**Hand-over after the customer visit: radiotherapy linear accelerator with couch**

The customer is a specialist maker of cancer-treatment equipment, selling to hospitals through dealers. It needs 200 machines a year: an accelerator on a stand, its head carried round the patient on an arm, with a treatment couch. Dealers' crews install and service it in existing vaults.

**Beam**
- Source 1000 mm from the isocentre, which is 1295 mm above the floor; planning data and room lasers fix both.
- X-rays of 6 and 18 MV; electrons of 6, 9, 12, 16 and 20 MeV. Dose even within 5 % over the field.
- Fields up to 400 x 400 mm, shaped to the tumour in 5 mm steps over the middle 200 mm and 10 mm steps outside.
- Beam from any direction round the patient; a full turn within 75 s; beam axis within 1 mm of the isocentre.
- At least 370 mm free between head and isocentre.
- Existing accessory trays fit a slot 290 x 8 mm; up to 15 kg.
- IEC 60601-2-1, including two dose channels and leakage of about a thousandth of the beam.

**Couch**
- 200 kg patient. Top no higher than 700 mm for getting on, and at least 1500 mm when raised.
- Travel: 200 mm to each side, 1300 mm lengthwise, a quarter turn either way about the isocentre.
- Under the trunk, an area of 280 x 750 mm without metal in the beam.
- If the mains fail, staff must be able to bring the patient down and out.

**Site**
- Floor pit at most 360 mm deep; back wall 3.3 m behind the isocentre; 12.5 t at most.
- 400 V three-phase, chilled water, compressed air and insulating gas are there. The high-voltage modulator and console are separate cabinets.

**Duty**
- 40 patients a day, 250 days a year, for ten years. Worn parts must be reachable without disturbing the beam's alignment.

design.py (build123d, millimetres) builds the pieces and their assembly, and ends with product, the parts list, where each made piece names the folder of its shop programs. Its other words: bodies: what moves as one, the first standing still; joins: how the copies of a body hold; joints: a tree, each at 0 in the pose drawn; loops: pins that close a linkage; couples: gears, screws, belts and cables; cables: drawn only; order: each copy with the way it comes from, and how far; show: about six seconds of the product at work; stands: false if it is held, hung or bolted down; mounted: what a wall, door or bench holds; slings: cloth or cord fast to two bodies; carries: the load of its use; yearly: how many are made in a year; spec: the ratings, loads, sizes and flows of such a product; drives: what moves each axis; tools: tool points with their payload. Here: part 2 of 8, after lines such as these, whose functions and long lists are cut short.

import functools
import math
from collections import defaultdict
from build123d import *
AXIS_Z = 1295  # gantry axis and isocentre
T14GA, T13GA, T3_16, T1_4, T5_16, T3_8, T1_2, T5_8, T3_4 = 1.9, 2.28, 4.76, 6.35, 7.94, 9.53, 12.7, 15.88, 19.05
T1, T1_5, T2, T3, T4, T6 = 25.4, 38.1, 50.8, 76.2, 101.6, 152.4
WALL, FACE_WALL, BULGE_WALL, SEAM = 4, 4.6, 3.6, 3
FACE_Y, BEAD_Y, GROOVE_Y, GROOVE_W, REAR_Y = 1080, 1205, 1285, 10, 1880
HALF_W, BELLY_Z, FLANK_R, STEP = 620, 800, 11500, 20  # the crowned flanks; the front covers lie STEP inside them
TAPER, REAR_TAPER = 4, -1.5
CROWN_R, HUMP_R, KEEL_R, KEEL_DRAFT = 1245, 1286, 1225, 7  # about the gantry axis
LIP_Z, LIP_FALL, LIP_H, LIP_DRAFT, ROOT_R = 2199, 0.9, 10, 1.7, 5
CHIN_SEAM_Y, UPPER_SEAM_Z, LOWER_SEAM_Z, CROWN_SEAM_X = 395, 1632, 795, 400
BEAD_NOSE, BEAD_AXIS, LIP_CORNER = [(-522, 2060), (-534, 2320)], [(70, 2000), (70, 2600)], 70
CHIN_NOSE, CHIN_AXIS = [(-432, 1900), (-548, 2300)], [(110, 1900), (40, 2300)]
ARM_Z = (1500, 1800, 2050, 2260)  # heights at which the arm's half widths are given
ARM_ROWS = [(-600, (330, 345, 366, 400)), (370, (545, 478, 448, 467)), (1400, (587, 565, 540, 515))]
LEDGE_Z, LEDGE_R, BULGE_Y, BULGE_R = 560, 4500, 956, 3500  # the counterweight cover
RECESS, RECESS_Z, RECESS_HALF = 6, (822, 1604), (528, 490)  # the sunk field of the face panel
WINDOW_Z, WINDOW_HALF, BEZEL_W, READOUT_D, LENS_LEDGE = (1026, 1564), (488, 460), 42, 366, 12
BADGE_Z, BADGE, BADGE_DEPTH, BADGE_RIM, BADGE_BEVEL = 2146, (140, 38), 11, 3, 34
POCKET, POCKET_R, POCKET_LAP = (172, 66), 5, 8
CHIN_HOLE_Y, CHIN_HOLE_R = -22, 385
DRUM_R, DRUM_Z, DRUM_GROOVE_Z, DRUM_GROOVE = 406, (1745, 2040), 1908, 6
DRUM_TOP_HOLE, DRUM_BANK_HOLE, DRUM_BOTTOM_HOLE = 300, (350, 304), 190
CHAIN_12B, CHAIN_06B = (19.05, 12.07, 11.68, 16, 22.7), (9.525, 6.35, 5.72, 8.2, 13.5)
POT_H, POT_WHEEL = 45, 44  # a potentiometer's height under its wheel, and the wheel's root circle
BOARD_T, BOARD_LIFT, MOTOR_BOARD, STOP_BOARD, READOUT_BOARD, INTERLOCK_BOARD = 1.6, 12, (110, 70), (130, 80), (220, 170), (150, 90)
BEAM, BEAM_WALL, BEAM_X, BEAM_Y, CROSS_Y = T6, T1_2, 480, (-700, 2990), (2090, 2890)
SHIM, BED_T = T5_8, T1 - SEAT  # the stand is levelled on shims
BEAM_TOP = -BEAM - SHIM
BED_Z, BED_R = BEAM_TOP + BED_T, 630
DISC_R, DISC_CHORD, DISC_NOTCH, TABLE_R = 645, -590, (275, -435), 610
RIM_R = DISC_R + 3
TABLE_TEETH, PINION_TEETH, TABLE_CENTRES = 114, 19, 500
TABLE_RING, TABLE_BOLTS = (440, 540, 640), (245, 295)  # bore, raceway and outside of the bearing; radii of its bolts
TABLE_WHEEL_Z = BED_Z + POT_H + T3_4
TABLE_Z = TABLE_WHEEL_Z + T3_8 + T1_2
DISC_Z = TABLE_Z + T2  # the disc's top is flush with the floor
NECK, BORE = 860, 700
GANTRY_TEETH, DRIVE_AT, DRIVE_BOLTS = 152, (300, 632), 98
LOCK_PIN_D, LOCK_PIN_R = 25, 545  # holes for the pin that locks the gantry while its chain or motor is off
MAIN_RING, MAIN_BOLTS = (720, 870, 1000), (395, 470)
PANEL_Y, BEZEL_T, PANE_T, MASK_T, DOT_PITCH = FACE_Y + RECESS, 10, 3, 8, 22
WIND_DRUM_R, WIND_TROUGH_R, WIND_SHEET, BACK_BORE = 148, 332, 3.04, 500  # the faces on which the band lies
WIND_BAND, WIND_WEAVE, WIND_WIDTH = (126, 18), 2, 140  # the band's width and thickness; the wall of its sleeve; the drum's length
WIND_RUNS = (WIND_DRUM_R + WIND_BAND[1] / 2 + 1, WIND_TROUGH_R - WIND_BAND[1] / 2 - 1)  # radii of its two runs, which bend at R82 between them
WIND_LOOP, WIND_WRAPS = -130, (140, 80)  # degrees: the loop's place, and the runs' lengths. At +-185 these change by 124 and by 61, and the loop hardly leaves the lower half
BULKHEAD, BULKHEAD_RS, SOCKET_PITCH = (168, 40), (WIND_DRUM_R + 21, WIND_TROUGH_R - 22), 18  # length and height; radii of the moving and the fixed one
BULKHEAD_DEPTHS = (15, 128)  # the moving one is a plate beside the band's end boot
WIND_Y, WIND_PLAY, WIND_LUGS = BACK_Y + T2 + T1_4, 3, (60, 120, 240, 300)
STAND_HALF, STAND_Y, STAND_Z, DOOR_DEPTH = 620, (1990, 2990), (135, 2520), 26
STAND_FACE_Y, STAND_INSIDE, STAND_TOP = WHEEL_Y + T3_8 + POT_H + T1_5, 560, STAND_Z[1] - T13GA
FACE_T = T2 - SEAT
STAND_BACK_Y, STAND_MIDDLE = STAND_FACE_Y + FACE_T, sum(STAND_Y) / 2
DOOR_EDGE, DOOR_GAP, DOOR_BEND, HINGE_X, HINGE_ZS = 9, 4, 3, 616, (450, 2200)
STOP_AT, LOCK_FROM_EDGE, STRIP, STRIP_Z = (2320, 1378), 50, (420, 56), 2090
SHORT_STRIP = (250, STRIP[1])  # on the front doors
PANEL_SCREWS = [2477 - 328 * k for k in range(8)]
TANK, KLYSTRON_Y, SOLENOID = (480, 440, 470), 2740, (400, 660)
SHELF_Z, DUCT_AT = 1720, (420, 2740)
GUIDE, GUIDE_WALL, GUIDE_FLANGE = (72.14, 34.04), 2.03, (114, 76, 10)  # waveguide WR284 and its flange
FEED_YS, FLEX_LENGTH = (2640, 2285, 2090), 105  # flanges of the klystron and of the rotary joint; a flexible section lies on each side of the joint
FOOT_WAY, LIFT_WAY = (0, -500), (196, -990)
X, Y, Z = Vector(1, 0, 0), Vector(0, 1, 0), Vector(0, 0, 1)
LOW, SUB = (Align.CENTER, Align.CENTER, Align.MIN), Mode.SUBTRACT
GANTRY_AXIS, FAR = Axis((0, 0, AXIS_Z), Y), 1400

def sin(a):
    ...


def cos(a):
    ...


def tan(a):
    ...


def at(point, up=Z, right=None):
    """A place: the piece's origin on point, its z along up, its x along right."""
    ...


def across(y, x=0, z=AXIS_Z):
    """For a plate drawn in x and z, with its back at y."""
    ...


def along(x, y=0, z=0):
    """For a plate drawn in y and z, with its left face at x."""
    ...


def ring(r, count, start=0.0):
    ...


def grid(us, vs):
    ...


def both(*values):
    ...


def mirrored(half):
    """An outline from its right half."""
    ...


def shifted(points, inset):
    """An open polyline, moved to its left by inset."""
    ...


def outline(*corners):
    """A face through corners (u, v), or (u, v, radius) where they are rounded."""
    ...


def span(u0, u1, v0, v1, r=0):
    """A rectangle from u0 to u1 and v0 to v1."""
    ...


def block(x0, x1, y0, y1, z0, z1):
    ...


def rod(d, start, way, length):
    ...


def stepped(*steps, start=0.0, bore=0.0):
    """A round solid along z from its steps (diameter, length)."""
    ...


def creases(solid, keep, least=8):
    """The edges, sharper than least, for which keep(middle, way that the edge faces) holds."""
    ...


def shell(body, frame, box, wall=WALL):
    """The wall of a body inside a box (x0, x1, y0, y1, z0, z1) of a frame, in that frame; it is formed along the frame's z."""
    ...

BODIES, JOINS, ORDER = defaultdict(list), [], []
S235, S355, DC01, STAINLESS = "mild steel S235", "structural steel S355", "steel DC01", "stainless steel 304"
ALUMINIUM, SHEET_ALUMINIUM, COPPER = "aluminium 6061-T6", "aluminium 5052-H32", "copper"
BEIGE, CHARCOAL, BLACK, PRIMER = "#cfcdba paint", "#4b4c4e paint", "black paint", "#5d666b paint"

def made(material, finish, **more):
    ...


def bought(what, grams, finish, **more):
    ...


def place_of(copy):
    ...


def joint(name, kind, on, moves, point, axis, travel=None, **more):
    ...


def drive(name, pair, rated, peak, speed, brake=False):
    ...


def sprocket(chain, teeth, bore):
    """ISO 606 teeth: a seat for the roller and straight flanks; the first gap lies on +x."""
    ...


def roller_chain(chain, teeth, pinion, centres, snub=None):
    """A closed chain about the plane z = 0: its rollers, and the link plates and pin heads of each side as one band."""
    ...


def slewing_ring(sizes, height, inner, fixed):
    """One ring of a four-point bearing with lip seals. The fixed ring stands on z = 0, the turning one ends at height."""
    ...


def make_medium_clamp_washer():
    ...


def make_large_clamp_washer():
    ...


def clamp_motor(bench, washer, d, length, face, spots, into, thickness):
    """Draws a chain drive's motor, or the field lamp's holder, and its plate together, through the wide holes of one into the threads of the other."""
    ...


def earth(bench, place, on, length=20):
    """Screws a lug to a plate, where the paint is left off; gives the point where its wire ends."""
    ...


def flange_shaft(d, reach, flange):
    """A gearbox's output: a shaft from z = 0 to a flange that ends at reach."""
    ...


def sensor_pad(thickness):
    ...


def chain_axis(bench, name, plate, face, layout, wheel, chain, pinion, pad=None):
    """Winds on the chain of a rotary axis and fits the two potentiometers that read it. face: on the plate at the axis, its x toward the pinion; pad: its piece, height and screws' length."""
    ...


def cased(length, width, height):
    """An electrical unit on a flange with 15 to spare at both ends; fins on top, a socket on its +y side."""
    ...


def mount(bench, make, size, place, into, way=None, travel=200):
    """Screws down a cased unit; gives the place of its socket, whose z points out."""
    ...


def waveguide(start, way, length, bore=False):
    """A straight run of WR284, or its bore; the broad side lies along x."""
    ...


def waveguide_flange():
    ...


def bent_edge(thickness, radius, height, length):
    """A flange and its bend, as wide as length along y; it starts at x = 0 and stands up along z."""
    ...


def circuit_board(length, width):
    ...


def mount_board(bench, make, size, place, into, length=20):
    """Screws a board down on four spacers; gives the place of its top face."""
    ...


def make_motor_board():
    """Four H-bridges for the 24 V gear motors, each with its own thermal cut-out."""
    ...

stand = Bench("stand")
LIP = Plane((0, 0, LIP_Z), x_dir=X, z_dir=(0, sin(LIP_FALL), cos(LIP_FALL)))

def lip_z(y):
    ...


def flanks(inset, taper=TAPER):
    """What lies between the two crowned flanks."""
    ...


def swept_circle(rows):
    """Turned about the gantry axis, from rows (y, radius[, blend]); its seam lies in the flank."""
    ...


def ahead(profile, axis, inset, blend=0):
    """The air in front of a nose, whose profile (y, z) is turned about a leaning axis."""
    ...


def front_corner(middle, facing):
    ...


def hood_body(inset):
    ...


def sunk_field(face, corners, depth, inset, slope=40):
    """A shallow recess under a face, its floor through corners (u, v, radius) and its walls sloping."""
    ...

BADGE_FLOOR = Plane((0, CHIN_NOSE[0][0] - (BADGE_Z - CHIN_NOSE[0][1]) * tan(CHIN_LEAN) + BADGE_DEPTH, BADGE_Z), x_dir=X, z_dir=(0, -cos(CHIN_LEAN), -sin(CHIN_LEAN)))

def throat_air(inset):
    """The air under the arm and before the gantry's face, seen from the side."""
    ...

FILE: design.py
@functools.cache
def arm_body(inset):
    """The underside of the arm, from the nose round the throat, with the bead that runs along its top and down its back."""
    with BuildPart() as part:
        for y, halves in ARM_ROWS:
            with BuildSketch(Plane.XZ.offset(-y)):
                with BuildLine():
                    right, left = (Spline(*[(side * (x - inset), z) for x, z in zip(halves, ARM_Z)]) for side in (1, -1))
                    Line(right @ 0, left @ 0)
                    Line(right @ 1, left @ 1)
                make_face()
        loft()
        extrude(Plane.YZ * throat_air(inset), 800, both=True, mode=SUB)
        add(ahead(CHIN_NOSE, CHIN_AXIS, inset), mode=SUB)
        fillet(creases(part.part, front_corner), 110 - inset)
        fillet(creases(part.part, lambda middle, facing: middle.Y < FACE_Y + 20 and ARM_Z[0] + 1 < middle.Z < 2150), 28 - inset)
    with BuildPart() as bead:
        add(flanks(inset))
        knee = CHIN_SEAM_Y - 60  # from here on the ledge has draft toward the throat
        ledge = [(y, lip_z(y) - LIP_H - max(0, y - knee) * tan(LIP_DRAFT)) for y in (-700, knee, BEAD_Y)]
        a, k, b, c = shifted([*ledge, (BEAD_Y, ARM_Z[0] + 10)], inset)
        extrude(Plane.YZ * outline(a, (*k, 4000 + inset), (*b, 45 + inset), c, (1390, c[1]), (1390, LIP_Z + 68), (-700, LIP_Z + 68)), 800, both=True, mode=Mode.INTERSECT)
        add(ahead(BEAD_NOSE, BEAD_AXIS, inset), mode=SUB)
        fillet(creases(bead.part, front_corner), LIP_CORNER - inset)
        fillet(creases(bead.part, lambda middle, facing: middle.Y < 1300 and ARM_Z[0] + 20 < middle.Z < LIP_Z + 33), 12 - inset)
        add(part.part)
        add(block(-FAR, FAR, -FAR, 1380, UPPER_SEAM_Z - 30, LIP_Z + 33), mode=Mode.INTERSECT)
        fillet(creases(bead.part, lambda middle, facing: UPPER_SEAM_Z < middle.Z < LIP_Z + 18 and middle.Y < 1250 and (abs(middle.X) > 200 or middle.Z > LIP_Z - 17)), ROOT_R + inset)
    return bead.part


def keel(inset):
    """The cone that bounds the counterweight cover below."""
    return swept_circle([(y, KEEL_R - (GROOVE_Y - y) * tan(KEEL_DRAFT) - inset / cos(KEEL_DRAFT)) for y in (800, 1400)])


def trapezium(zs, halves, r, grow=0):
    return [(-halves[0] - grow, zs[0] - grow, r), (halves[0] + grow, zs[0] - grow, r), (halves[1] + grow, zs[1] + grow, r), (-halves[1] - grow, zs[1] + grow, r)]


def arched(profile):
    """A profile (y, z), swept across the gantry along the ledge's arch."""
    axis = Axis((0, 0, LEDGE_Z - LEDGE_R), Y)
    with BuildPart() as part:
        revolve((Plane.YZ * profile).rotate(axis, -12), axis, 24)
    return part.part


@functools.cache
def belly_body(inset):
    """The gantry's face and the bulge over the counterweight, with the bead behind them."""
    top = Plane.XY.offset(UPPER_SEAM_Z + 60)
    with BuildPart() as part:
        add(flanks(STEP + inset))
        add(keel(STEP + inset), mode=Mode.INTERSECT)
        split(bisect_by=top, keep=Keep.BOTTOM)
        a, b, c = shifted([(FACE_Y, 1800), (FACE_Y, LEDGE_Z + 50), (700, LEDGE_Z - 40)], inset)
        add(arched(outline(a, (*b, 70 + inset), c, (c[0], a[1]))), mode=SUB)
        with Locations((0, BULGE_Y + BULGE_R, 900)):
            Cylinder(BULGE_R - inset, 2000, rotation=(0, 0, 90), mode=Mode.INTERSECT)
        fillet(creases(part.part, lambda middle, facing: middle.Y < 1350 and middle.Z < top.origin.Z - 1), 28 - inset)
        add(sunk_field(Plane.XZ.offset(-FACE_Y), trapezium(RECESS_Z, RECESS_HALF, 35), RECESS, inset, 45), mode=SUB)
        for y, r in ((FACE_Y, 8 - inset), (FACE_Y + RECESS, ROOT_R + inset)):
            fillet(creases(part.part, lambda middle, facing: abs(middle.Y - y - inset) < 0.1 and middle.Z < UPPER_SEAM_Z), r)
    with BuildPart() as field:  # the raised field on the bulge
        add(flanks(STEP + 36 + inset))
        add(keel(STEP + 31 + inset), mode=Mode.INTERSECT)
        a, b = shifted([(1100, LEDGE_Z - 8), (900, LEDGE_Z - 18)], inset)
        add(arched(outline(a, b, (b[0], -100), (a[0], -100))), mode=Mode.INTERSECT)
        with Locations((0, BULGE_Y + BULGE_R, 900)):
            Cylinder(BULGE_R + RECESS - inset, 2000, rotation=(0, 0, 90), mode=Mode.INTERSECT)
        fillet(creases(field.part, lambda middle, facing: 1010 < middle.Y < 1080), 24 - inset)
        fillet(creases(field.part, lambda middle, facing: middle.Y < 1010), 7 - inset)
    with BuildPart() as bead:
        add(flanks(inset))
        add(keel(inset), mode=Mode.INTERSECT)
        split(bisect_by=top.offset(-10), keep=Keep.BOTTOM)
        split(bisect_by=Plane.XZ.offset(-BEAD_Y - inset), keep=Keep.BOTTOM)
        fillet(creases(bead.part, lambda middle, facing: 1250 < middle.Y < 1350 and middle.Z < 400), 48 - inset)
        fillet(creases(bead.part, lambda middle, facing: middle.Y < 1250 and middle.Z < UPPER_SEAM_Z), 12 - inset)
        add([part.part, field.part])
        add(block(-FAR, FAR, 0, 1380, 0, UPPER_SEAM_Z + 30), mode=Mode.INTERSECT)
        fillet(creases(bead.part, lambda middle, facing: middle.Z < UPPER_SEAM_Z and (middle.Y < 1040 or 1150 < middle.Y < 1250)), ROOT_R + inset)
    return bead.part


@functools.cache
def rear_body(inset):
    with BuildPart() as part:
        add(flanks(inset, REAR_TAPER))
        add(swept_circle([(GROOVE_Y - 30, CROWN_R - inset), (REAR_Y + 30, CROWN_R - inset)]), mode=Mode.INTERSECT)
        split(bisect_by=Plane.XY.offset(AXIS_Z))
    with BuildPart() as whole:
        add(flanks(inset, REAR_TAPER))
        add(swept_circle([(GROOVE_Y - 30, KEEL_R - inset), (REAR_Y + 30, KEEL_R - inset)]), mode=Mode.INTERSECT)
        split(bisect_by=Plane.XY.offset(AXIS_Z), keep=Keep.BOTTOM)
        add(part.part)
        fillet(creases(whole.part, lambda middle, facing: GROOVE_Y < middle.Y < REAR_Y), 36 - inset)
    return whole.part


GAP = SEAM / 2
ON_TOP = LIP.offset(GAP)
UNDER_LIP = Plane(LIP.offset(-GAP).origin, x_dir=X, z_dir=-LIP.z_dir)
IN_THROAT = Plane(LIP.from_local_coords((0, GROOVE_Y + 4, 0)), x_dir=X, z_dir=-LIP.y_dir)
BEHIND_POCKET = Plane(BADGE_FLOOR.offset(BADGE_DEPTH - 3).origin + LIP.y_dir * 35, x_dir=X, z_dir=-LIP.y_dir)
ON_FACE = Plane((0, GROOVE_Y, AXIS_Z), x_dir=X, z_dir=-Y)
ON_FLANK = {side: Plane((side * (CROWN_SEAM_X + GAP), GROOVE_Y + GROOVE_W, AXIS_Z), x_dir=Y, z_dir=X * side) for side in (1, -1)}
ON_CROWN = {level: Plane((0, GROOVE_Y + GROOVE_W, AXIS_Z), x_dir=Y, z_dir=Z * level) for level in (1, -1)}
REAR_LENGTH = REAR_Y + 6 - GROOVE_Y - GROOVE_W  # the covers stand 6 over the rear plate


@made("ABS", BEIGE)
def make_hood():
    with BuildPart() as part:
        add(shell(hood_body, ON_TOP, (-FAR, FAR, -FAR, GROOVE_Y - 2, 0, FAR)))
    return part.part


@made("ABS", BEIGE)
def make_head_shroud():
    with BuildPart() as part:
        add(shell(arm_body, UNDER_LIP, (-FAR, FAR, GAP - CHIN_SEAM_Y, FAR, 0, 400)))
        with Locations((0, -CHIN_HOLE_Y, 85)):
            Cylinder(CHIN_HOLE_R, 200, align=LOW, mode=SUB)
        extrude(UNDER_LIP.to_local_coords(BEHIND_POCKET * pocket_outline()), 60, mode=SUB)
    return part.part


def pocket_outline(grow=0):
    return span(-POCKET[0] / 2 - grow, POCKET[0] / 2 + grow, -POCKET[1] / 2 - grow, POCKET[1] / 2 + grow, POCKET_R + grow)


@made("PA12", BEIGE)
def make_badge_pocket():
    """The bevelled pocket round the badge; its floor is z = 0."""
    # Its lower bevel would lock the shroud on the forming tool, so it is a piece of its own, bonded in flush from inside
    with BuildPart() as part:
        for inset, grow in ((0, -0.5), (WALL, POCKET_LAP)):
            add(BADGE_FLOOR.to_local_coords(arm_body(inset) & extrude(BEHIND_POCKET * pocket_outline(grow), 60, mode=Mode.PRIVATE)))
        split(bisect_by=Plane.XY.offset(-WALL))
        floor = span(*[sign * (size / 2 + BADGE_RIM) for size in BADGE for sign in (-1, 1)], 3)
        extrude(floor, BADGE_DEPTH + 2, taper=BADGE_BEVEL - 90, mode=SUB)
    return part.part


@made("ABS", BEIGE)
def make_throat_cover():
    with BuildPart() as part:
        add(shell(arm_body, IN_THROAT, (-FAR, FAR, UPPER_SEAM_Z - lip_z(GROOVE_Y), -GAP, 0, GROOVE_Y + 4 - CHIN_SEAM_Y - GAP)))
    return part.part


@made("ABS", BEIGE)
def make_face_panel():
    with BuildPart() as part:
        add(shell(belly_body, ON_FACE, (-FAR, FAR, LOWER_SEAM_Z - AXIS_Z + GAP, UPPER_SEAM_Z - AXIS_Z - 1, 0, FAR), FACE_WALL))
        Cylinder(READOUT_D / 2 - LENS_LEDGE, FAR, align=LOW, mode=SUB)
    return part.part


@made("ABS", BEIGE)
def make_counterweight_cover():
    with BuildPart() as part:
        add(shell(belly_body, ON_FACE, (-FAR, FAR, -FAR, LOWER_SEAM_Z - AXIS_Z - GAP, 0, FAR), BULGE_WALL))
    return part.part


def flank_cover(side, level):
    return shell(rear_body, ON_FLANK[side], (0, REAR_LENGTH, *sorted((side * level * GAP / 2, side * level * FAR)), 0, FAR))


@made("ABS", BEIGE)
def make_upper_right_cover():
    with BuildPart() as part:
        add(flank_cover(1, 1))
    return part.part


@made("ABS", BEIGE)
def make_upper_left_cover():
    with BuildPart() as part:
        add(flank_cover(-1, 1))
    return part.part


@made("ABS", BEIGE)
def make_lower_right_cover():
    with BuildPart() as part:
        add(flank_cover(1, -1))
    return part.part


@made("ABS", BEIGE)
def make_lower_left_cover():
    with BuildPart() as part:
        add(flank_cover(-1, -1))
    return part.part


@made("ABS", BEIGE)
def make_crown_cover():
    with BuildPart() as part:
        add(shell(rear_body, ON_CROWN[1], (0, REAR_LENGTH, GAP - CROWN_SEAM_X, CROWN_SEAM_X - GAP, 0, FAR)))
    return part.part


@made("ABS", BEIGE)
def make_keel_cover():
    with BuildPart() as part:
        add(shell(rear_body, ON_CROWN[-1], (0, REAR_LENGTH, GAP - CROWN_SEAM_X, CROWN_SEAM_X - GAP, 0, FAR)))
    return part.part


def drum_body(inset, height, blend, draft):
    """A tier of the collimator drum, from the groove along +z."""
    a, b, c = shifted([(DRUM_R + 30 * tan(draft), -30), (DRUM_R - height * tan(draft), height), (0, height)], inset)
    with BuildPart() as part:
        revolve(Plane.XZ * outline(a, (*b, blend - inset), (0, c[1]), (0, a[1])), Axis.Z)
    return part.part


def upper_drum_body(inset):
    return drum_body(inset, DRUM_Z[1] - DRUM_GROOVE_Z, 45, 4)


def lower_drum_body(inset):
    return drum_body(inset, DRUM_GROOVE_Z - DRUM_Z[0], 58, 4)


def drum_opening():
    """The upper shell goes on and off past the leaf banks."""
    with BuildSketch() as sketch:
        Circle(DRUM_BANK_HOLE[0])
        Rectangle(FAR, DRUM_BANK_HOLE[1], mode=Mode.INTERSECT)
        Circle(DRUM_TOP_HOLE)
        fillet([corner for corner in sketch.vertices() if abs(corner.Y) > 1], 8)
    return sketch.sketch


@made("ABS", BEIGE)
def make_upper_drum_shell():
    with BuildPart() as part:
        add(shell(upper_drum_body, Plane.XY, (-FAR, FAR, -FAR, FAR, DRUM_GROOVE / 2, FAR)))
        extrude(drum_opening(), 300, mode=SUB)
    return part.part


@made("ABS", BEIGE)
def make_lower_drum_shell():
    with BuildPart() as part:
        add(shell(lower_drum_body, Plane.XY, (-FAR, FAR, -FAR, FAR, DRUM_GROOVE / 2, FAR)))
        Cylinder(DRUM_BOTTOM_HOLE, 300, align=LOW, mode=SUB)
    return part.part

# ---------------------------------------------------------------- base frame and turntable


def box_section(width, height, wall, length):
    with BuildPart() as part:
        with BuildSketch():
            RectangleRounded(width, height, 2 * wall)
            RectangleRounded(width - 2 * wall, height - 2 * wall, wall, mode=SUB)
        extrude(amount=length)
    return part.part


@made(S355, PRIMER)
def make_base_beam():
    with BuildPart() as part:
        add(box_section(BEAM, BEAM, BEAM_WALL, BEAM_Y[1] - BEAM_Y[0]))
    return part.part


@made(S355, PRIMER)
def make_cross_beam():
    with BuildPart() as part:
        add(box_section(BEAM, BEAM, BEAM_WALL, 2 * (STAND_INSIDE + T1)))
    return part.part


TABLE_MOTOR_BOLTS, PINION_BOLTS = grid(both(62), both(62)), ring(28, 6)


@made(S355, PRIMER)
def make_turntable_bed():
    with BuildPart() as part:
        with BuildSketch():
            Circle(BED_R)
            add(span(-BED_R, BED_R, -420, 600), mode=Mode.INTERSECT)
            Circle(TABLE_RING[0] / 2 - 20, mode=SUB)
            with Locations((0, TABLE_CENTRES)):
                Circle(72, mode=SUB)
            with Locations(*grid(both(330), [440])):
                Circle(18, mode=SUB)
        extrude(amount=BED_T)
    return part.part


@made(S235, "#77786f paint")
def make_pit_rim():
    """Half of the ring that edges the floor round the turntable; it is rolled up from the origin."""
    r = RIM_R
    with BuildPart() as part:
        with BuildSketch(Plane.XZ):
            with Locations((0, r + T3_8)):
                Circle(r + T3_8)
                Circle(r, mode=SUB)
            add(span(0, 2 * r, 0, 3 * r), mode=Mode.INTERSECT)
        extrude(amount=BEAM_TOP)
    return part.part


TABLE_BEARING = "four-point slewing bearing 440 x 640, sealed"


@bought(TABLE_BEARING, 26000, "steel")
def make_turntable_inner_ring():
    with BuildPart() as part:
        add(slewing_ring(TABLE_RING, TABLE_WHEEL_Z - BED_Z, inner=True, fixed=True))
    return part.part


@bought(TABLE_BEARING, 38000, "steel")
def make_turntable_outer_ring():
    with BuildPart() as part:
        add(slewing_ring(TABLE_RING, TABLE_WHEEL_Z - BED_Z, inner=False, fixed=False))
    return part.part


@made(S355, "blackened steel")
def make_turntable_sprocket():
    with BuildPart() as part:
        extrude(sprocket(CHAIN_12B, TABLE_TEETH, TABLE_RING[1] + 4), T3_8)
    return part.part


@made("steel C45", "blackened steel")
def make_drive_sprocket():
    with BuildPart() as part:
        extrude(sprocket(CHAIN_12B, PINION_TEETH, 20), T3_8)
    return part.part


@made(S235, PRIMER)
def make_turntable_spacer():
    with BuildPart() as part:
        add(stepped((TABLE_RING[2], T1_2), bore=TABLE_RING[1] + 4))
    return part.part


def tongue(front):
    """Under the couch's foot, as wide as its ribs."""
    with BuildSketch() as sketch:
        add(span(-DISC_NOTCH[0] + 5, DISC_NOTCH[0] - 5, -TABLE_R, front, 12))
        Circle(DISC_R - 5, mode=Mode.INTERSECT)
    return sketch.sketch


@made(S355, PRIMER)
def make_turntable_wheel():
    """Carries the floor disc on its rim and spokes, and the couch on its tongue; that half has no windows."""
    with BuildPart() as part:
        with BuildSketch():
            Circle(TABLE_R)
            add(tongue(0))
            Circle(TABLE_RING[0] / 2, mode=SUB)
            add(span(-25, 25, FOOT_WAY[1] - 25, 0, 20), mode=SUB)  # for the couch's cables
            with PolarLocations(0, 5, 0, 225):
                add(outline((350, -95, 25), (530, -165, 25), (530, 165, 25), (350, 95, 25)), mode=SUB)
            add(span(-85, 85, 400, TABLE_CENTRES + 82, 12), mode=SUB)  # the motor is lifted out here
        extrude(amount=T2)
    return part.part


@made(SHEET_ALUMINIUM, "#c9c5b4 paint")
def make_turntable_disc():
    with BuildPart() as part:
        with BuildSketch():
            Circle(DISC_R)
            add(span(-DISC_R, DISC_R, -DISC_R - 1, DISC_CHORD), mode=SUB)  # under the couch
            add(span(-DISC_NOTCH[0], DISC_NOTCH[0], -DISC_R - 1, DISC_NOTCH[1], 8), mode=SUB)
        extrude(amount=T1_4)
    return part.part


TABLE_MOTOR = "flat DC servo motor 90 V 180 W with cycloidal gearbox 400:1, 120 N m, power-off brake and encoder"
TABLE_REACH = TABLE_WHEEL_Z - BED_Z


@bought(TABLE_MOTOR, 11000, "#2f4f7f paint")
def make_turntable_gearmotor():
    """It hangs through the bed by its flange."""
    with BuildPart() as part:
        with BuildSketch():
            RectangleRounded(150, 150, 12)
            with Locations(*TABLE_MOTOR_BOLTS):
                Circle(8, mode=SUB)
        extrude(amount=12)
        add(stepped((80, 25), (120, 55), (130, 75), (90, 40), start=-155))
        add(rod(35.1, (0, 0, 0), Z, 50), mode=SUB)
    return part.part


@bought(TABLE_MOTOR, 1100, "steel")
def make_turntable_gearmotor_shaft():
    with BuildPart() as part:
        add(flange_shaft(35, TABLE_REACH, 80))
    return part.part


TABLE_LAYOUT = (CHAIN_12B, TABLE_TEETH, PINION_TEETH, TABLE_CENTRES)


@bought("roller chain 12B-1, 128 links with connecting link", 2900, "blackened steel")
def make_turntable_chain():
    with BuildPart() as part:
        add(roller_chain(*TABLE_LAYOUT))
    return part.part


@made(S235, PRIMER)
def make_low_sensor_pad():
    with BuildPart() as part:
        add(sensor_pad(T3_4))
    return part.part


beams = [stand.fit(make_base_beam, at((x, BEAM_Y[0], BEAM_TOP - BEAM / 2), Y), Z) for x in both(BEAM_X)]
cross_beams = [stand.fit(make_cross_beam, at((-STAND_INSIDE - T1, y, BEAM_TOP + BEAM / 2), X), Z, weld=beams) for y in CROSS_Y]
bed = stand.fit(make_turntable_bed, Pos(0, 0, BEAM_TOP), weld=beams)
for turn in (0, 180):
    stand.fit(make_pit_rim, Rot(0, 0, turn) * at((0, RIM_R + T3_8, BEAM_TOP), -Y), Z, weld=beams[turn > 0])

turntable, bed_face = stand.on("turntable"), at((0, 0, BED_Z), Z, Y)
located = stand.dowels(10, 60, bed_face, ring(TABLE_BOLTS[0], 2, 15), bed, 18)
group = stand.aside("turntable bearing")  # its pins are pressed in on the bench
inner, outer = group.unit(make_turntable_inner_ring, make_turntable_outer_ring, "turntable", bed_face)
located(inner)
located = group.on("turntable").dowels(10, 60, Pos(0, 0, TABLE_WHEEL_Z), ring(TABLE_BOLTS[1], 2), outer, 18)
stand.step(["@turntable bearing"], Z, 300)
grip = 0.72 * (TABLE_WHEEL_Z - BED_Z)
stand.screws("Cap", 12, 70, bed_face * Pos(0, 0, grip), ring(TABLE_BOLTS[0], 12), inner, bed, grip)
seat = bed_face * Pos(TABLE_CENTRES, 0)
table_motor = stand.unit(make_turntable_gearmotor, make_turntable_gearmotor_shaft, "turntable pinion", seat)
clamp_motor(stand, make_medium_clamp_washer, 8, 30, seat * Pos(0, 0, 12), TABLE_MOTOR_BOLTS, bed, 12)
pinion = stand.on("turntable pinion").fit(make_drive_sprocket, seat * Pos(0, 0, TABLE_REACH))
stand.on("turntable pinion").screws("Cap", 10, 20, seat * Pos(0, 0, TABLE_REACH + T3_8), PINION_BOLTS, pinion, table_motor[1], T3_8)
wheel = turntable.fit(make_turntable_sprocket, bed_face * Pos(0, 0, TABLE_WHEEL_Z - BED_Z))
joint("turntable", "hinge", "stand", "turntable", (0, 0, BED_Z), Z, (-95, 95))
joint("turntable pinion", "hinge", "stand", "turntable pinion", seat.position, Z)
drive("turntable", table_motor, 400, 700, 6, brake=True)
table_pots = chain_axis(stand, "turntable", bed, bed_face, TABLE_LAYOUT, wheel, make_turntable_chain, pinion, (make_low_sensor_pad, T3_4, 30))
spacer = turntable.fit(make_turntable_spacer, Pos(0, 0, TABLE_Z - T1_2))
table = turntable.fit(make_turntable_wheel, Pos(0, 0, TABLE_Z))
located(wheel, spacer, table)
turntable.screws("Flat", 12, 100, Pos(0, 0, DISC_Z), ring(TABLE_BOLTS[1], 12, 15), [table, spacer, wheel], outer, T2 + T1_2 + T3_8)
disc = turntable.fit(make_turntable_disc, Pos(0, 0, DISC_Z))
turntable.screws("Flat", 6, 25, Pos(0, 0, DISC_Z + T1_4), [p for p in ring(TABLE_R - 20, 12, 15) if p[1] > DISC_NOTCH[1]], disc, table, T1_4)

# ---------------------------------------------------------------- stand

STAND_OUT, FRAME_Y = STAND_INSIDE + T1, (STAND_Y[0] + T13GA, STAND_Y[1] - T13GA)
DOOR = (STAND_Z[1] - STAND_Z[0], STAND_MIDDLE - STAND_Y[0] - DOOR_EDGE - DOOR_GAP / 2)
DOOR_Z, DOOR_OFFSET = sum(STAND_Z) / 2, (DOOR[1] + DOOR_GAP) / 2
DRIVE_WAY = Vector(DRIVE_AT[0], 0, DRIVE_AT[1] - AXIS_Z)
GANTRY_LAYOUT, MAIN_H = (CHAIN_12B, GANTRY_TEETH, PINION_TEETH, DRIVE_WAY.length), POT_H + T1_5

@made(S355, BLACK)
def make_stand_foot():
    with BuildPart() as part:
        with BuildSketch():
            add(span(-STAND_OUT, STAND_OUT, *FRAME_Y))
            with Locations(DUCT_AT):
                RectangleRounded(120, 130, 20, mode=SUB)  # over the floor duct
            with Locations((112, 2335)):
                Circle(45, mode=SUB)  # to the turntable and couch
        extrude(amount=T1)
    return part.part


FOOT_SCREW_XS, FOOT_SCREW_YS, JACK_SCREW_X = (340, 400, 460, 520), (CROSS_Y[0] - 15, CROSS_Y[1] + 30), 292


@made(S235, BLACK)
def make_stand_shim():
    """Thinned or packed with foil on site, until the gantry's axis is level and meets the turntable's."""
    with BuildPart() as part:
        extrude(span(-112, 112, -20, 20, 5), SHIM)
    return part.part


@made(S355, BLACK)
def make_stand_face():
    with BuildPart() as part:
        with BuildSketch():
            add(span(-STAND_INSIDE, STAND_INSIDE, T1 - AXIS_Z, STAND_TOP - AXIS_Z))
            Circle(BORE / 2, mode=SUB)
            with Locations((DRIVE_WAY.X, DRIVE_WAY.Z)):
                Circle(67, mode=SUB)
                with PolarLocations(DRIVE_BOLTS, 6):
                    Circle(10, mode=SUB)
            with Locations((0, LOCK_PIN_R)):
                Circle(LOCK_PIN_D / 2, mode=SUB)
            with Locations((150, -960)):
                Circle(35, mode=SUB)
        extrude(amount=FACE_T)
    return part.part


@made(S355, BLACK)
def make_stand_side():
    y0, y1, z0, z1 = STAND_BACK_Y + 40, FRAME_Y[1] - 90, DOOR_Z - 35, 2420
    with BuildPart() as part:
        with BuildSketch():
            add(span(*FRAME_Y, T1, STAND_TOP))
            add(span(y0, y1, 200, 1200, 60), mode=SUB)
            add(outline((y0, z0, 60), (y1 - 30, z0, 20), (y0, z1 - 110, 20)), mode=SUB)  # between these two, a stay holds the face upright
            add(outline((y1, z1, 60), (y0 + 30, z1, 20), (y1, z0 + 110, 20)), mode=SUB)
        extrude(amount=T1)
    return part.part


@made(S355, BLACK)
def make_stand_tie():
    with BuildPart() as part:
        extrude(span(-STAND_INSIDE, STAND_INSIDE, 0, STAND_Z[0] - T1 + 25), T1_2)
    return part.part


@made(S355, BLACK)
def make_stand_shelf():
    with BuildPart() as part:
        extrude(span(200, STAND_INSIDE, STAND_BACK_Y, FRAME_Y[1]), T1_2)
    return part.part


def stand_panel():
    return span(-STAND_OUT - 5, STAND_OUT + 5, STAND_Z[0] - AXIS_Z, STAND_Z[1] - AXIS_Z)


@made(DC01, CHARCOAL)
def make_front_panel():
    """One of two halves, which come off sideways past the gantry."""
    with BuildPart() as part:
        with BuildSketch():
            add(stand_panel())
            add(span(-FAR, 0.5, -FAR, FAR), mode=SUB)
            Circle(NECK / 2 + 10, mode=SUB)
            with Locations((0, LOCK_PIN_R)):
                Circle(LOCK_PIN_D / 2 + 2, mode=SUB)
        extrude(amount=T13GA)
    return part.part


@made(DC01, CHARCOAL)
def make_rear_panel():
    with BuildPart() as part:
        with BuildSketch():
            add(stand_panel())
            with Locations((0, -850)), GridLocations(220, 24, 4, 8):  # air inlet
                SlotOverall(180, 8, mode=SUB)
        extrude(amount=T13GA)
    return part.part


FAN_AT = (-250, 2500)


@made(DC01, CHARCOAL)
def make_stand_roof():
    with BuildPart() as part:
        with BuildSketch():
            add(span(-STAND_OUT - 5, STAND_OUT + 5, *FRAME_Y))
            with Locations(FAN_AT), GridLocations(0, 12, 1, 8):  # air outlet
                SlotOverall(90, 7, mode=SUB)
        extrude(amount=T13GA)
    return part.part


@bought("axial fan 120 x 38, 24 V 7 W", 260, "black plastic", material="PBT-GF30")
def make_roof_fan():
    with BuildPart() as part:
        with BuildSketch():
            RectangleRounded(120, 120, 6)
            Circle(57, mode=SUB)
            Circle(24)
            with PolarLocations(40, 4):
                Rectangle(40, 6)
        extrude(amount=38)
    return part.part


PANEL_HOLE = 22.3  # IEC 60947-5-1


def door(lock_side, stop=None):
    """A pan with its outer face on z = 0 and its length along x."""
    half = [size / 2 - DOOR_BEND - T14GA for size in DOOR]
    with BuildPart() as part:
        with BuildSketch():
            Rectangle(2 * half[0], 2 * half[1])
            with Locations(*grid(both(half[0]), both(half[1]))):
                Rectangle(4, 4, mode=SUB)  # corner relief
            with Locations((0, lock_side * (DOOR[1] / 2 - LOCK_FROM_EDGE)), *([(stop * (STOP_AT[1] - DOOR_Z), STOP_AT[0] - STAND_MIDDLE + DOOR_OFFSET)] if stop else [])):
                Circle(PANEL_HOLE / 2, mode=SUB)
        extrude(amount=T14GA)
        for k in range(4):
            add(Rot(0, 0, 90 * k) * Pos(half[k % 2], 0) * bent_edge(T14GA, DOOR_BEND, DOOR_DEPTH, 2 * half[1 - k % 2] - 4))
    return part.part


@made(DC01, CHARCOAL)
def make_right_front_door():
    with BuildPart() as part:
        add(door(1, stop=1))
    return part.part


@made(DC01, CHARCOAL)
def make_left_front_door():
    with BuildPart() as part:
        add(door(1, stop=-1))
    return part.part


@made(DC01, CHARCOAL)
def make_rear_door():
    with BuildPart() as part:
        add(door(-1))
    return part.part


@made("acrylic", "black plastic")
def make_door_strip():
    with BuildPart() as part:
        extrude(span(-STRIP[0] / 2, STRIP[0] / 2, -STRIP[1] / 2, STRIP[1] / 2, 2), PANE_T)
    return part.part


@made("acrylic", "black plastic")
def make_short_door_strip():
    with BuildPart() as part:
        extrude(span(-SHORT_STRIP[0] / 2, SHORT_STRIP[0] / 2, -SHORT_STRIP[1] / 2, SHORT_STRIP[1] / 2, 2), PANE_T)
    return part.part


DOOR_HINGE, HINGE_SET, DOOR_OPENS = "weld-on door hinge 80 with stop", 4.5, 110


@bought(DOOR_HINGE, 70, CHARCOAL, material=S235)
def make_hinge_frame_leaf():
    with BuildPart() as part:
        add(block(STAND_OUT - HINGE_X, 0, -2, 1, -40, 40))
        add(rod(8, (0, 0, -40), Z, 80))
        add(block(-6, 6, -6, 6, -20.1, 20.1), mode=SUB)
        add(rod(4, (0, 0, -40), Z, 80))
        add([Rot(0, 0, -DOOR_OPENS) * block(x, 7, -6, y, z, z + 15) for x, y in ((0, -1), (4.02, 14)) for z in (-40, 25)])  # the door's stop
    return part.part


@bought(DOOR_HINGE, 30, CHARCOAL, material=S235)
def make_hinge_door_leaf():
    with BuildPart() as part:
        add(block(-20, 0, 1.5, HINGE_SET, -20, 20))
        add(stepped((8, 40), start=-20))
        add(rod(4.05, (0, 0, -20), Z, 40), mode=SUB)
    return part.part


def panel_thread(length):
    return [{"male": True, "d": 22, "pitch": 1.5, "from": [0, 0, 0], "to": [0, 0, -length]}]


DOOR_LOCK, LOCK_REACH = "quarter-turn cam lock M22, grip 60, with key", STAND_HALF - STAND_INSIDE


@bought(DOOR_LOCK, 120, "chrome", threads=panel_thread(18))
def make_lock_barrel():
    with BuildPart() as part:
        add(stepped((20, LOCK_REACH - 20), (22, 18), (28, 5), start=2 - LOCK_REACH, bore=12.1))
    return part.part


@bought(DOOR_LOCK, 50, "chrome")
def make_lock_plug():
    with BuildPart() as part:
        add(stepped((12, LOCK_REACH + 5), start=-LOCK_REACH))
        extrude(Plane.YZ * outline((-4, 5), (4, 5), (4, 10), (12, 14, 3), (12, 30, 6), (-12, 30, 6), (-12, 14, 3), (-4, 10)), 1, both=True)
    return part.part


@bought("cam 55 for quarter-turn locks", 25, "zinc steel")
def make_lock_cam():
    with BuildPart() as part:
        extrude(span(-9, 9, -55, 9, 6), -3)
    return part.part


@bought("panel nut M22 x 1.5", 8, "zinc steel", threads=[{"male": False, "d": 22, "pitch": 1.5, "from": [0, 0, 0], "to": [0, 0, 5]}])
def make_panel_nut():
    with BuildPart() as part:
        with BuildSketch():
            RegularPolygon(13.5, 6, major_radius=False)
            Circle(11, mode=SUB)
        extrude(amount=5)
    return part.part


@bought("emergency-off push button 22 mm, latching, 2 NC contacts 24 V 4 A", 60, "#c0202a plastic", material="PA6", threads=panel_thread(14))
def make_stop_button():
    with BuildPart() as part:
        add(stepped((20, 26), (22, 14), (30, 12), (18, 6), (40, 10), start=-40))
        fillet(part.edges().sort_by(Axis.Z)[-1], 5)
    return part.part


DOOR_SWITCH_AT, DOOR_SWITCH_H = (160, 1245), STAND_HALF - T14GA - STAND_OUT - 13


@bought("coded magnetic door switch, safety type, 24 V 0.5 A", 45, "#c0202a plastic", material="PA6")
def make_door_switch():
    with BuildPart() as part:
        extrude(span(-30, 30, -12, 12, 3), 4)
        extrude(span(-18, 18, -12, 12, 3), DOOR_SWITCH_H)
    return part.part


@bought("coded magnet for a door switch", 20, "#c0202a plastic", material="PA6")
def make_door_magnet():
    with BuildPart() as part:
        extrude(span(-18, 18, -12, 12, 3), 10)
    return part.part


MAIN_BEARING = "four-point slewing bearing 720 x 1000, preloaded, with lip seals"
MAIN_SPOTS, MAIN_GRIP = ring(MAIN_BOLTS[1], 24, 7.5), 0.72 * MAIN_H - 17


@bought(MAIN_BEARING, 85000, "steel")
def make_main_outer_ring():
    """Its screws' heads are sunk, since the chain runs over them."""
    with BuildPart() as part:
        add(slewing_ring(MAIN_RING, MAIN_H, inner=False, fixed=True))
        with Locations(*[(*spot, MAIN_GRIP) for spot in MAIN_SPOTS]):
            Cylinder(13, MAIN_H, align=LOW, mode=SUB)
    return part.part


@bought(MAIN_BEARING, 100000, "steel")
def make_main_inner_ring():
    with BuildPart() as part:
        add(slewing_ring(MAIN_RING, MAIN_H, inner=True, fixed=False))
    return part.part


@made(S355, "blackened steel")
def make_gantry_sprocket():
    with BuildPart() as part:
        extrude(sprocket(CHAIN_12B, GANTRY_TEETH, BORE), T3_8)
    return part.part


@bought("roller chain 12B-1, 174 links with connecting link", 3900, "blackened steel")
def make_gantry_chain():
    with BuildPart() as part:
        add(roller_chain(*GANTRY_LAYOUT))
    return part.part


@made(S235, BLACK)
def make_high_sensor_pad():
    with BuildPart() as part:
        add(sensor_pad(T1_5))
    return part.part


GANTRY_MOTOR = "DC servo motor 90 V 400 W with strain wave gearbox 320:1, 260 N m, clutch, power-off brake and tachometer"


@bought(GANTRY_MOTOR, 27000, "#2f4f7f paint")
def make_gantry_gearmotor():
    with BuildPart() as part:
        add(stepped((64, 30), (100, 55), (112, 190), (130, 40), (170, 105), (220, 20), (120, 90), start=-440))
        add(rod(45.1, (0, 0, 0), Z, 90), mode=SUB)
    return part.part


@bought(GANTRY_MOTOR, 2000, "steel")
def make_gantry_gearmotor_shaft():
    with BuildPart() as part:
        add(flange_shaft(45, FACE_T + MAIN_H, 80))
    return part.part


@bought("pulse transformer 125 kV in its oil tank, with klystron socket", 330000, "#6f7478 paint")
def make_pulse_tank():
    with BuildPart() as part:
        extrude(span(-TANK[0] / 2, TANK[0] / 2, -TANK[1] / 2, TANK[1] / 2, 20), TANK[2])
        extrude(span(-TANK[0] / 2 - 35, TANK[0] / 2 + 35, -150, 150, 10), 12)
        add(rod(50, (TANK[0] / 2, 0, 300), X, 30))
        add(rod(124, (0, 0, TANK[2]), -Z, 160), mode=SUB)
    return part.part


@bought("klystron focusing solenoid, water-cooled, 40 A", 300000, "#27548c paint")
def make_klystron_solenoid():
    with BuildPart() as part:
        add(stepped((SOLENOID[0] + 36, 20), (SOLENOID[0] - 30, SOLENOID[1] - 50), (SOLENOID[0], 30), bore=124))
    return part.part


OUTPUT_Z = AXIS_Z - T1 - TANK[2] - SOLENOID[1]


@bought("klystron 2856 MHz, 5.5 MW peak, with WR284 output", 75000, "copper")
def make_klystron():
    with BuildPart() as part:
        add(stepped((120, SOLENOID[1] + 150), (260, 20), (150, OUTPUT_Z + 40), (190, 300), (60, 40), start=-SOLENOID[1] - 150))
        add(waveguide((0, 0, OUTPUT_Z), -Y, KLYSTRON_Y - FEED_YS[0]))
        add(at((0, FEED_YS[0] - KLYSTRON_Y, OUTPUT_Z), Y) * waveguide_flange())
        add(waveguide((0, FEED_YS[0] - KLYSTRON_Y, OUTPUT_Z), Y, 70, bore=True), mode=SUB)
    return part.part


CIRCULATOR_Y = FEED_YS[1] + FLEX_LENGTH
CIRCULATOR = FEED_YS[0] - CIRCULATOR_Y


@bought("flexible waveguide WR284 x 105, seamless bellows, gas-tight, with flange gaskets", 1500, "brass")
def make_flexible_waveguide():
    """It takes up what the flanges on both sides are out of line, and the gantry's sag."""
    with BuildPart() as part:
        add([waveguide((0, 0, 0), Z, FLEX_LENGTH), waveguide_flange(), Pos(0, 0, FLEX_LENGTH - GUIDE_FLANGE[2]) * waveguide_flange()])
        with Locations(*[(0, 0, FLEX_LENGTH / 2 + 10 * k) for k in range(-3, 4)]):
            Box(GUIDE[0] + 9, GUIDE[1] + 9, 5)
        add(waveguide((0, 0, 0), Z, FLEX_LENGTH, bore=True), mode=SUB)
    return part.part


@bought("ferrite circulator WR284, 5.5 MW peak, with SF6 filling valve, pressure switch 24 V and flange gaskets", 11000, "#8a8d90 paint")
def make_circulator():
    """Along z; its third port points along +y."""
    with BuildPart() as part:
        add(at((-50, 0, CIRCULATOR / 2), X) * stepped((150, 100)))
        for start, way in (((0, 0, 0), Z), ((0, 0, CIRCULATOR), -Z), ((0, CIRCULATOR / 2, CIRCULATOR / 2), -Y)):
            add([waveguide(start, way, CIRCULATOR / 2), at(start, way) * waveguide_flange()])
        add([waveguide((0, 0, 0), Z, CIRCULATOR, bore=True), waveguide((0, 0, CIRCULATOR / 2), Y, CIRCULATOR / 2, bore=True)], mode=SUB)
    return part.part


@bought("water load WR284, 6 kW mean", 5000, "copper")
def make_water_load():
    with BuildPart() as part:
        add([waveguide((0, 0, 0), Z, 200), waveguide_flange(), stepped((80, 130), start=190)])
        add(waveguide((0, 0, 0), Z, 180, bore=True), mode=SUB)
    return part.part


def sector(r0, r1, start, sweep):
    with BuildSketch() as sketch:
        with BuildLine():
            inner, outer = (CenterArc((0, 0), r, start, sweep) for r in (r0, r1))
            Line(inner @ 0, outer @ 0)
            Line(inner @ 1, outer @ 1)
        make_face()
    return sketch.sketch


def on_bulkhead(end, u, v=0):
    """The angle and radius of a spot on the moving (0) or the fixed (1) bulkhead: u along it from its middle, v outward."""
    return WIND_LOOP + WIND_WRAPS[end] + math.degrees((BULKHEAD[0] / 2 + u) / BULKHEAD_RS[end]), BULKHEAD_RS[end] + v


def bulkhead_spot(end, u, v=0):
    angle, r = on_bulkhead(end, u, v)
    return r * cos(angle), r * sin(angle)


def bulkhead_sector(end, half, v0, v1):
    (a, r0), (b, r1) = on_bulkhead(end, -half, v0), on_bulkhead(end, half, v1)
    return sector(r0, r1, a, b - a)


WIND_SOCKETS = [(k * SOCKET_PITCH, v) for v in (-9, 9) for k in range(-3, 4)][:13]
BULKHEAD_SCREWS = [[bulkhead_spot(end, u) for u in both(BULKHEAD[0] / 2 - 9)] for end in (0, 1)]
SIDE_WALL_Y = WIND_Y + WIND_WIDTH + WIND_PLAY
TROUGH_LENGTH = STAND_BACK_Y - WIND_Y - WIND_PLAY
WIND_UP = "wind-up harness for +-190 degrees: 10 flexing cables and 3 hoses in a woven sleeve 126 x 18 with a spring strip, R82, potted into two bulkheads with keyed plugs and couplings"


def rolled_ring(inside, length):
    """Rolled from the origin along x and up toward z, and welded shut; it runs along y."""
    with BuildPart() as part:
        with BuildSketch(Plane.XZ):
            with Locations((0, inside + WIND_SHEET)):
                Circle(inside + WIND_SHEET)
                Circle(inside, mode=SUB)
        extrude(amount=-length)
    return part.part


@made(S235, PRIMER)
def make_wind_up_trough():
    with BuildPart() as part:
        add(rolled_ring(WIND_TROUGH_R, TROUGH_LENGTH))
    return part.part


@made(S235, PRIMER)
def make_wind_up_drum():
    with BuildPart() as part:
        add(rolled_ring(WIND_DRUM_R - WIND_SHEET, WIND_WIDTH))
    return part.part


@made(S235, PRIMER)
def make_trough_wall():
    """It guides the band's side, and carries the fixed bulkhead over its notch."""
    with BuildPart() as part:
        with BuildSketch():
            Circle(WIND_TROUGH_R - 0.1)
            Circle(WIND_DRUM_R, mode=SUB)
            add(bulkhead_sector(1, 65, -19, 30), mode=SUB)
        extrude(amount=T1_4)
    return part.part


@made(S235, PRIMER)
def make_trough_lug():
    with BuildPart() as part:
        extrude(span(WIND_TROUGH_R - 8, WIND_TROUGH_R + 66, -25, 25, 6), T1_4)
    return part.part


@made(S235, PRIMER)
def make_drum_flange():
    """It guides the band's other side, and carries the moving bulkhead over its window."""
    with BuildPart() as part:
        with BuildSketch():
            Circle(WIND_TROUGH_R - 6)
            Circle(WIND_DRUM_R - 10, mode=SUB)
            add(bulkhead_sector(0, 65, -18, 19), mode=SUB)
        extrude(amount=T1_4)
    return part.part


@bought(WIND_UP, 2600, "#2a2a2e plastic", material="fabric", flexible=True)
def make_wind_up_band():
    """It lies on the drum, turns back in a loop and lies in the trough; its spring strip keeps it against both.
    The leads run side by side in this sleeve, and turn sideways into the moving bulkhead in the boot at its end."""
    (inner, outer), (width, height) = WIND_RUNS, WIND_BAND
    middle, bend = (inner + outer) / 2, (outer - inner) / 2
    with BuildPart() as part:
        for wall, mode in ((0, Mode.ADD), (WIND_WEAVE, SUB)):
            half = height / 2 - wall
            with BuildSketch(Plane.XY.offset(wall)):
                add([sector(inner - half, inner + half, WIND_LOOP, WIND_WRAPS[0] + 5), sector(outer - half, outer + half, WIND_LOOP, WIND_WRAPS[1])])
                add(Rot(0, 0, WIND_LOOP) * Pos(middle, 0) * sector(bend - half, bend + half, 180, 180))
                add(bulkhead_sector(0, BULKHEAD[0] / 2 - wall, wall - BULKHEAD[1] / 2, BULKHEAD[1] / 2 - wall))
            extrude(amount=width - 2 * wall, mode=mode)
    return part.part


def bulkhead(end):
    with BuildPart() as part:
        extrude(bulkhead_sector(end, BULKHEAD[0] / 2, -BULKHEAD[1] / 2, BULKHEAD[1] / 2), BULKHEAD_DEPTHS[end])
        add([rod(15, (*bulkhead_spot(end, *socket), BULKHEAD_DEPTHS[end] * (1 - end)), Z * (1 - 2 * end), 12) for socket in WIND_SOCKETS])
    return part.part


@bought(WIND_UP, 900, "aluminium", material=ALUMINIUM)
def make_moving_bulkhead():
    with BuildPart() as part:
        add(bulkhead(0))
    return part.part


@bought(WIND_UP, 900, "aluminium", material=ALUMINIUM)
def make_fixed_bulkhead():
    with BuildPart() as part:
        add(bulkhead(1))
    return part.part


@made(ALUMINIUM, "aluminium")
def make_joint_bridge():
    with BuildPart() as part:
        with BuildSketch():
            add(outline(*mirrored([(BORE / 2 + 50, -40, 10), (BORE / 2 + 50, 40, 10), (110, 105, 60)]), (-110, -105, 60), (110, -105, 60)))
            Circle(72, mode=SUB)
        extrude(amount=T1_2)
    return part.part


ROTARY_JOINT, JOINT_Y = "waveguide rotary joint WR284, 5.5 MW peak, gas-tight, with flange gaskets", STAND_BACK_Y + T1_2


@bought(ROTARY_JOINT, 7000, "brass")
def make_rotary_joint_stator():
    with BuildPart() as part:
        add([stepped((190, 12), (130, 78)), waveguide((0, 0, 0), Z, FEED_YS[1] - JOINT_Y), Pos(0, 0, FEED_YS[1] - JOINT_Y - GUIDE_FLANGE[2]) * waveguide_flange()])
        add([rod(110.1, (0, 0, 0), Z, 60), waveguide((0, 0, 0), Z, 300, bore=True)], mode=SUB)
    return part.part


@bought(ROTARY_JOINT, 3500, "brass")
def make_rotary_joint_rotor():
    with BuildPart() as part:
        add([stepped((110, 90), start=-30), waveguide((0, 0, 0), -Z, JOINT_Y - FEED_YS[2]), Pos(0, 0, FEED_YS[2] - JOINT_Y) * waveguide_flange()])
        add(waveguide((0, 0, 100), -Z, 300, bore=True), mode=SUB)
    return part.part


@bought("centrifugal water pump 400 V 750 W, stainless", 16000, "#27548c paint")
def make_water_pump():
    with BuildPart() as part:
        extrude(span(-90, 90, -90, 90, 10), 12)
        add(stepped((130, 110), (90, 50), (140, 220), (120, 40), start=12))
        add(rod(30, (0, -95, 60), Y, 190))
    return part.part


@bought("water tank 40 l with plate heat exchanger, level switch and 40 C mixing valve", 62000, "stainless")
def make_water_tank():
    with BuildPart() as part:
        extrude(span(-130, 130, -150, 150, 10), 6)
        extrude(span(-105, 105, -170, 170, 25), 620)
        add([rod(70, (0, 80, 620), Z, 25), rod(30, (0, -170, 72), -Y, 20), rod(30, (0, -100, 620), Z, 25)])
    return part.part


FLOW_SWITCH = (80, 36, 110)  # its body's length and width, and its length over the hose tails


@bought("flow switch 24 V, 8 l/min, with thermostat 60 C in series, tails for hose 14", 650, "brass")
def make_klystron_flow_switch():
    length, width, tails = FLOW_SWITCH
    with BuildPart() as part:
        add([block(-length / 2, length / 2, -width / 2, width / 2, 0, width), block(-20, 20, -width / 2 - 16, width / 2 + 16, 0, 4), rod(14, (-tails / 2, 0, width / 2), X, tails), rod(24, (0, 0, width), Z, 30)])
        add(rod(9, (-tails / 2, 0, width / 2), X, tails), mode=SUB)
    return part.part


AMPLIFIER, SUPPLY, CONTACTOR, RF_DRIVER, INLET = (200, 150, 100), (260, 130, 110), (110, 100, 120), (420, 260, 130), (150, 160, 90)
SMALL_SUPPLY = (90, 60, 50)


@bought("servo amplifier for DC motors, 90 V 20 A, with brake output", 2400, "#2b2d30 paint")
def make_servo_amplifier():
    with BuildPart() as part:
        add(cased(*AMPLIFIER))
    return part.part


@bought("power supply 400 V to 90 V 30 A", 9000, "zinc steel")
def make_motor_supply():
    with BuildPart() as part:
        add(cased(*SUPPLY))
    return part.part


@bought("power supply 400 V to 24 V 40 A with eight fused outputs", 3300, "zinc steel")
def make_control_supply():
    with BuildPart() as part:
        add(cased(*SUPPLY))
    return part.part


@bought("power supply 400 V to 24 V 2.5 A", 400, "zinc steel")
def make_stop_supply():
    with BuildPart() as part:
        add(cased(*SMALL_SUPPLY))
    return part.part


@bought("contactor 400 V 32 A with 24 V coil, circuit breaker and fused outputs", 1500, "#d8d8d2 plastic")
def make_main_contactor():
    with BuildPart() as part:
        add(cased(*CONTACTOR))
    return part.part


@bought("microwave driver 2856 MHz 200 W with trigger input, data link and automatic frequency control", 18000, "aluminium")
def make_microwave_driver():
    with BuildPart() as part:
        add(cased(*RF_DRIVER))
    return part.part


@bought("connector box: 400 V inlet, pulse, solenoid and permit cables, console link, water, air and gas couplings", 3000, "zinc steel")
def make_inlet_box():
    with BuildPart() as part:
        add(cased(*INLET))
    return part.part


@made("FR4", "green")
def make_stop_board():
    """The start button pulls in a relay, which holds itself and the contactor for as long as the emergency-off loop is closed.
    A second relay hangs on the first, on the door, gas and water switches and on the gantry's interlock board; its contact lets the modulator make high voltage."""
    with BuildPart() as part:
        add(circuit_board(*STOP_BOARD))
    return part.part


frame = stand.aside("stand frame")
stand_foot = frame.fit(make_stand_foot, Location())
stand_face = frame.fit(make_stand_face, across(STAND_BACK_Y), Z, weld=stand_foot)
stand_earths = [earth(frame, place, on) for place, on in ((Pos(500, 2560, T1), stand_foot), (Pos(20, 2335, T1), stand_foot), (at((-150, STAND_BACK_Y, 1650), Y), stand_face))]
stand_sides = [frame.fit(make_stand_side, along(x), X * side, weld=[stand_foot, stand_face]) for side, x in ((1, STAND_INSIDE), (-1, -STAND_OUT))]
shelf = frame.fit(make_stand_shelf, Pos(0, 0, SHELF_Z - T1_2), Y, 900, weld=[stand_face, stand_sides[0]])
TIE_ZS = (T1, STAND_TOP + T1 - STAND_Z[0] - 25)
ties = [frame.fit(make_stand_tie, across(y, 0, z), way, weld=stand_sides) for y, way in ((FRAME_Y[0] + T1_2, -Y), (FRAME_Y[1], Y)) for z in TIE_ZS]
shims = {(side, y): stand.fit(make_stand_shim, Pos(side * sum(FOOT_SCREW_XS) / 4, y, -SHIM)) for side, y in grid((1, -1), FOOT_SCREW_YS)}
stand.step(["@stand frame"], Z, 300)
for y, beam in zip(FOOT_SCREW_YS, cross_beams):
    for side in (1, -1):
        stand.screws("Cap", 12, 55, Pos(0, y, T1), [(side * x, 0) for x in FOOT_SCREW_XS], [stand_foot, shims[side, y]], beam, T1 + SHIM, 250)
    stand.screws("Cap", 16, 70, Pos(0, y, 70 - SHIM), grid(both(JACK_SCREW_X), [0]), [], stand_foot, 70 - SHIM - T1, 300)  # they lift the stand off its shims

gantry, bearing_face = stand.on("gantry"), at((0, STAND_FACE_Y, AXIS_Z), -Y, DRIVE_WAY)
located = stand.dowels(16, 60, across(STAND_FACE_Y), ring(MAIN_BOLTS[1], 2), stand_face, 25)
group = stand.aside("main bearing")  # its pins are pressed in on the bench
outer, main_ring = group.unit(make_main_outer_ring, make_main_inner_ring, "gantry", across(STAND_FACE_Y))
main_located = group.on("gantry").dowels(16, 60, across(STAND_FACE_Y - MAIN_H), ring(MAIN_BOLTS[0], 2), main_ring, 25)
stand.step(["@main bearing"], -Y, 300)
located(outer)
stand.screws("Cap", 16, 70, across(STAND_FACE_Y - MAIN_GRIP), MAIN_SPOTS, outer, stand_face, MAIN_GRIP)
place = Pos(0, KLYSTRON_Y, T1)
tank = stand.fit(make_pulse_tank, place, [Z * 150, Z * 150 + Y * 600])
stand.screws("Cap", 12, 30, place * Pos(0, 0, 12), grid(both(TANK[0] / 2 + 18), both(110)), tank, stand_foot, 12, 520)
motor_seat = bearing_face * Pos(DRIVE_WAY.length, 0, -FACE_T)
gantry_motor = stand.unit(make_gantry_gearmotor, make_gantry_gearmotor_shaft, "gantry pinion", motor_seat, Y, 1000)
clamp_motor(stand, make_large_clamp_washer, 10, 70, across(STAND_FACE_Y, *DRIVE_AT), ring(DRIVE_BOLTS, 6), gantry_motor[0], FACE_T)
pinion = stand.on("gantry pinion").fit(make_drive_sprocket, motor_seat * Pos(0, 0, FACE_T + MAIN_H))
stand.on("gantry pinion").screws("Cap", 10, 20, motor_seat * Pos(0, 0, FACE_T + MAIN_H + T3_8), PINION_BOLTS, pinion, gantry_motor[1], T3_8)
gantry_wheel = gantry.fit(make_gantry_sprocket, bearing_face * Pos(0, 0, MAIN_H))
joint("gantry", "hinge", "stand", "gantry", (0, STAND_FACE_Y, AXIS_Z), Y, (-185, 185))
joint("gantry pinion", "hinge", "stand", "gantry pinion", motor_seat.position, Y)
drive("gantry", gantry_motor, 2000, 4000, 6, brake=True)
gantry_pots = chain_axis(stand, "gantry", stand_face, bearing_face, GANTRY_LAYOUT, gantry_wheel, make_gantry_chain, pinion, (make_high_sensor_pad, T1_5, 55))
for side, upright, place in zip((1, -1), stand_sides, (across(FRAME_Y[0]), at((0, STAND_Y[0], AXIS_Z), Y, -X))):
    panel = stand.fit(make_front_panel, place, X * side, 700)
    stand.screws("Button", 6, 12, across(STAND_Y[0], side * (STAND_OUT - T1 / 2), 0), grid([0], PANEL_SCREWS), panel, upright, T13GA)
    for z, tie in zip(TIE_ZS, ties):
        stand.screws("Button", 6, 12, across(STAND_Y[0], side * 40, z + 122), [(0, 0)], panel, tie, T13GA)

inside = lambda x, z: at((x, STAND_BACK_Y, z), Y, -X)  # on the back of the face plate, its y upward
group = stand.aside("wind-up trough")
trough = group.fit(make_wind_up_trough, Pos(0, WIND_Y + WIND_PLAY, AXIS_Z - WIND_TROUGH_R - WIND_SHEET))
trough_wall = group.fit(make_trough_wall, across(SIDE_WALL_Y + T1_4), Y, weld=trough)
trough_lugs = [group.fit(make_trough_lug, inside(0, AXIS_Z) * Rot(0, 0, turn), weld=trough) for turn in WIND_LUGS]
fixed_end, wind_band = group.copy(make_fixed_bulkhead, across(SIDE_WALL_Y)), group.copy(make_wind_up_band, across(WIND_Y + BULKHEAD_DEPTHS[0] + WIND_BAND[0]))
moving_end = group.on("gantry").copy(make_moving_bulkhead, across(WIND_Y + BULKHEAD_DEPTHS[0]))
group.step([fixed_end, wind_band, moving_end], -Y, 300)
JOINS += [[wind_band, end, "glue"] for end in (fixed_end, moving_end)]  # potted
group.screws("Cap", 6, 20, at((0, SIDE_WALL_Y + T1_4, AXIS_Z), Y, -X), [(-x, z) for x, z in BULKHEAD_SCREWS[1]], trough_wall, fixed_end, T1_4, 200)
stand.step(["@wind-up trough"], Y, 1300)
for lug in trough_lugs:
    stand.screws("Cap", 8, 25, place_of(lug) * Pos(WIND_TROUGH_R + 48, 0, T1_4), [(0, 0)], lug, stand_face, T1_4)
bridge = stand.fit(make_joint_bridge, inside(0, AXIS_Z), travel=1000)
stand.screws("Cap", 8, 25, inside(0, AXIS_Z) * Pos(0, 0, T1_2), grid(both(BORE / 2 + 30), both(20)), bridge, stand_face, T1_2)
stator, rotor = stand.unit(make_rotary_joint_stator, make_rotary_joint_rotor, "gantry", at((0, JOINT_Y, AXIS_Z), Y), travel=1000)
stand.screws("Cap", 8, 25, at((0, JOINT_Y + 12, AXIS_Z), Y), ring(83, 4, 45), stator, bridge, 12)
hung = lambda x, z: inside(x, z) * Rot(0, 0, 180)  # with the socket downward
amplifiers = [mount(stand, make_servo_amplifier, AMPLIFIER, hung(x, 2280), stand_face, travel=1000) for x in (380, 120, -140)]
motor_supply = mount(stand, make_motor_supply, SUPPLY, hung(-390, 1960), stand_face, travel=1000)
control_supply = mount(stand, make_control_supply, SUPPLY, hung(-60, 1960), stand_face, travel=1000)
contactor = mount(stand, make_main_contactor, CONTACTOR, hung(-420, 2280), stand_face, travel=1000)
stop_supply = mount(stand, make_stop_supply, SMALL_SUPPLY, hung(-485, 1770), stand_face, travel=1000)
stop_board = mount_board(stand, make_stop_board, STOP_BOARD, inside(-460, 1600), stand_face)
couch_board = mount_board(stand, make_motor_board, MOTOR_BOARD, inside(-400, 800), stand_face)
rf_driver = mount(stand, make_microwave_driver, RF_DRIVER, at((390, 2680, SHELF_Z), Z, Y), shelf, travel=900)
inlet = mount(stand, make_inlet_box, INLET, Pos(*DUCT_AT, T1) * Rot(0, 0, 180), stand_foot)
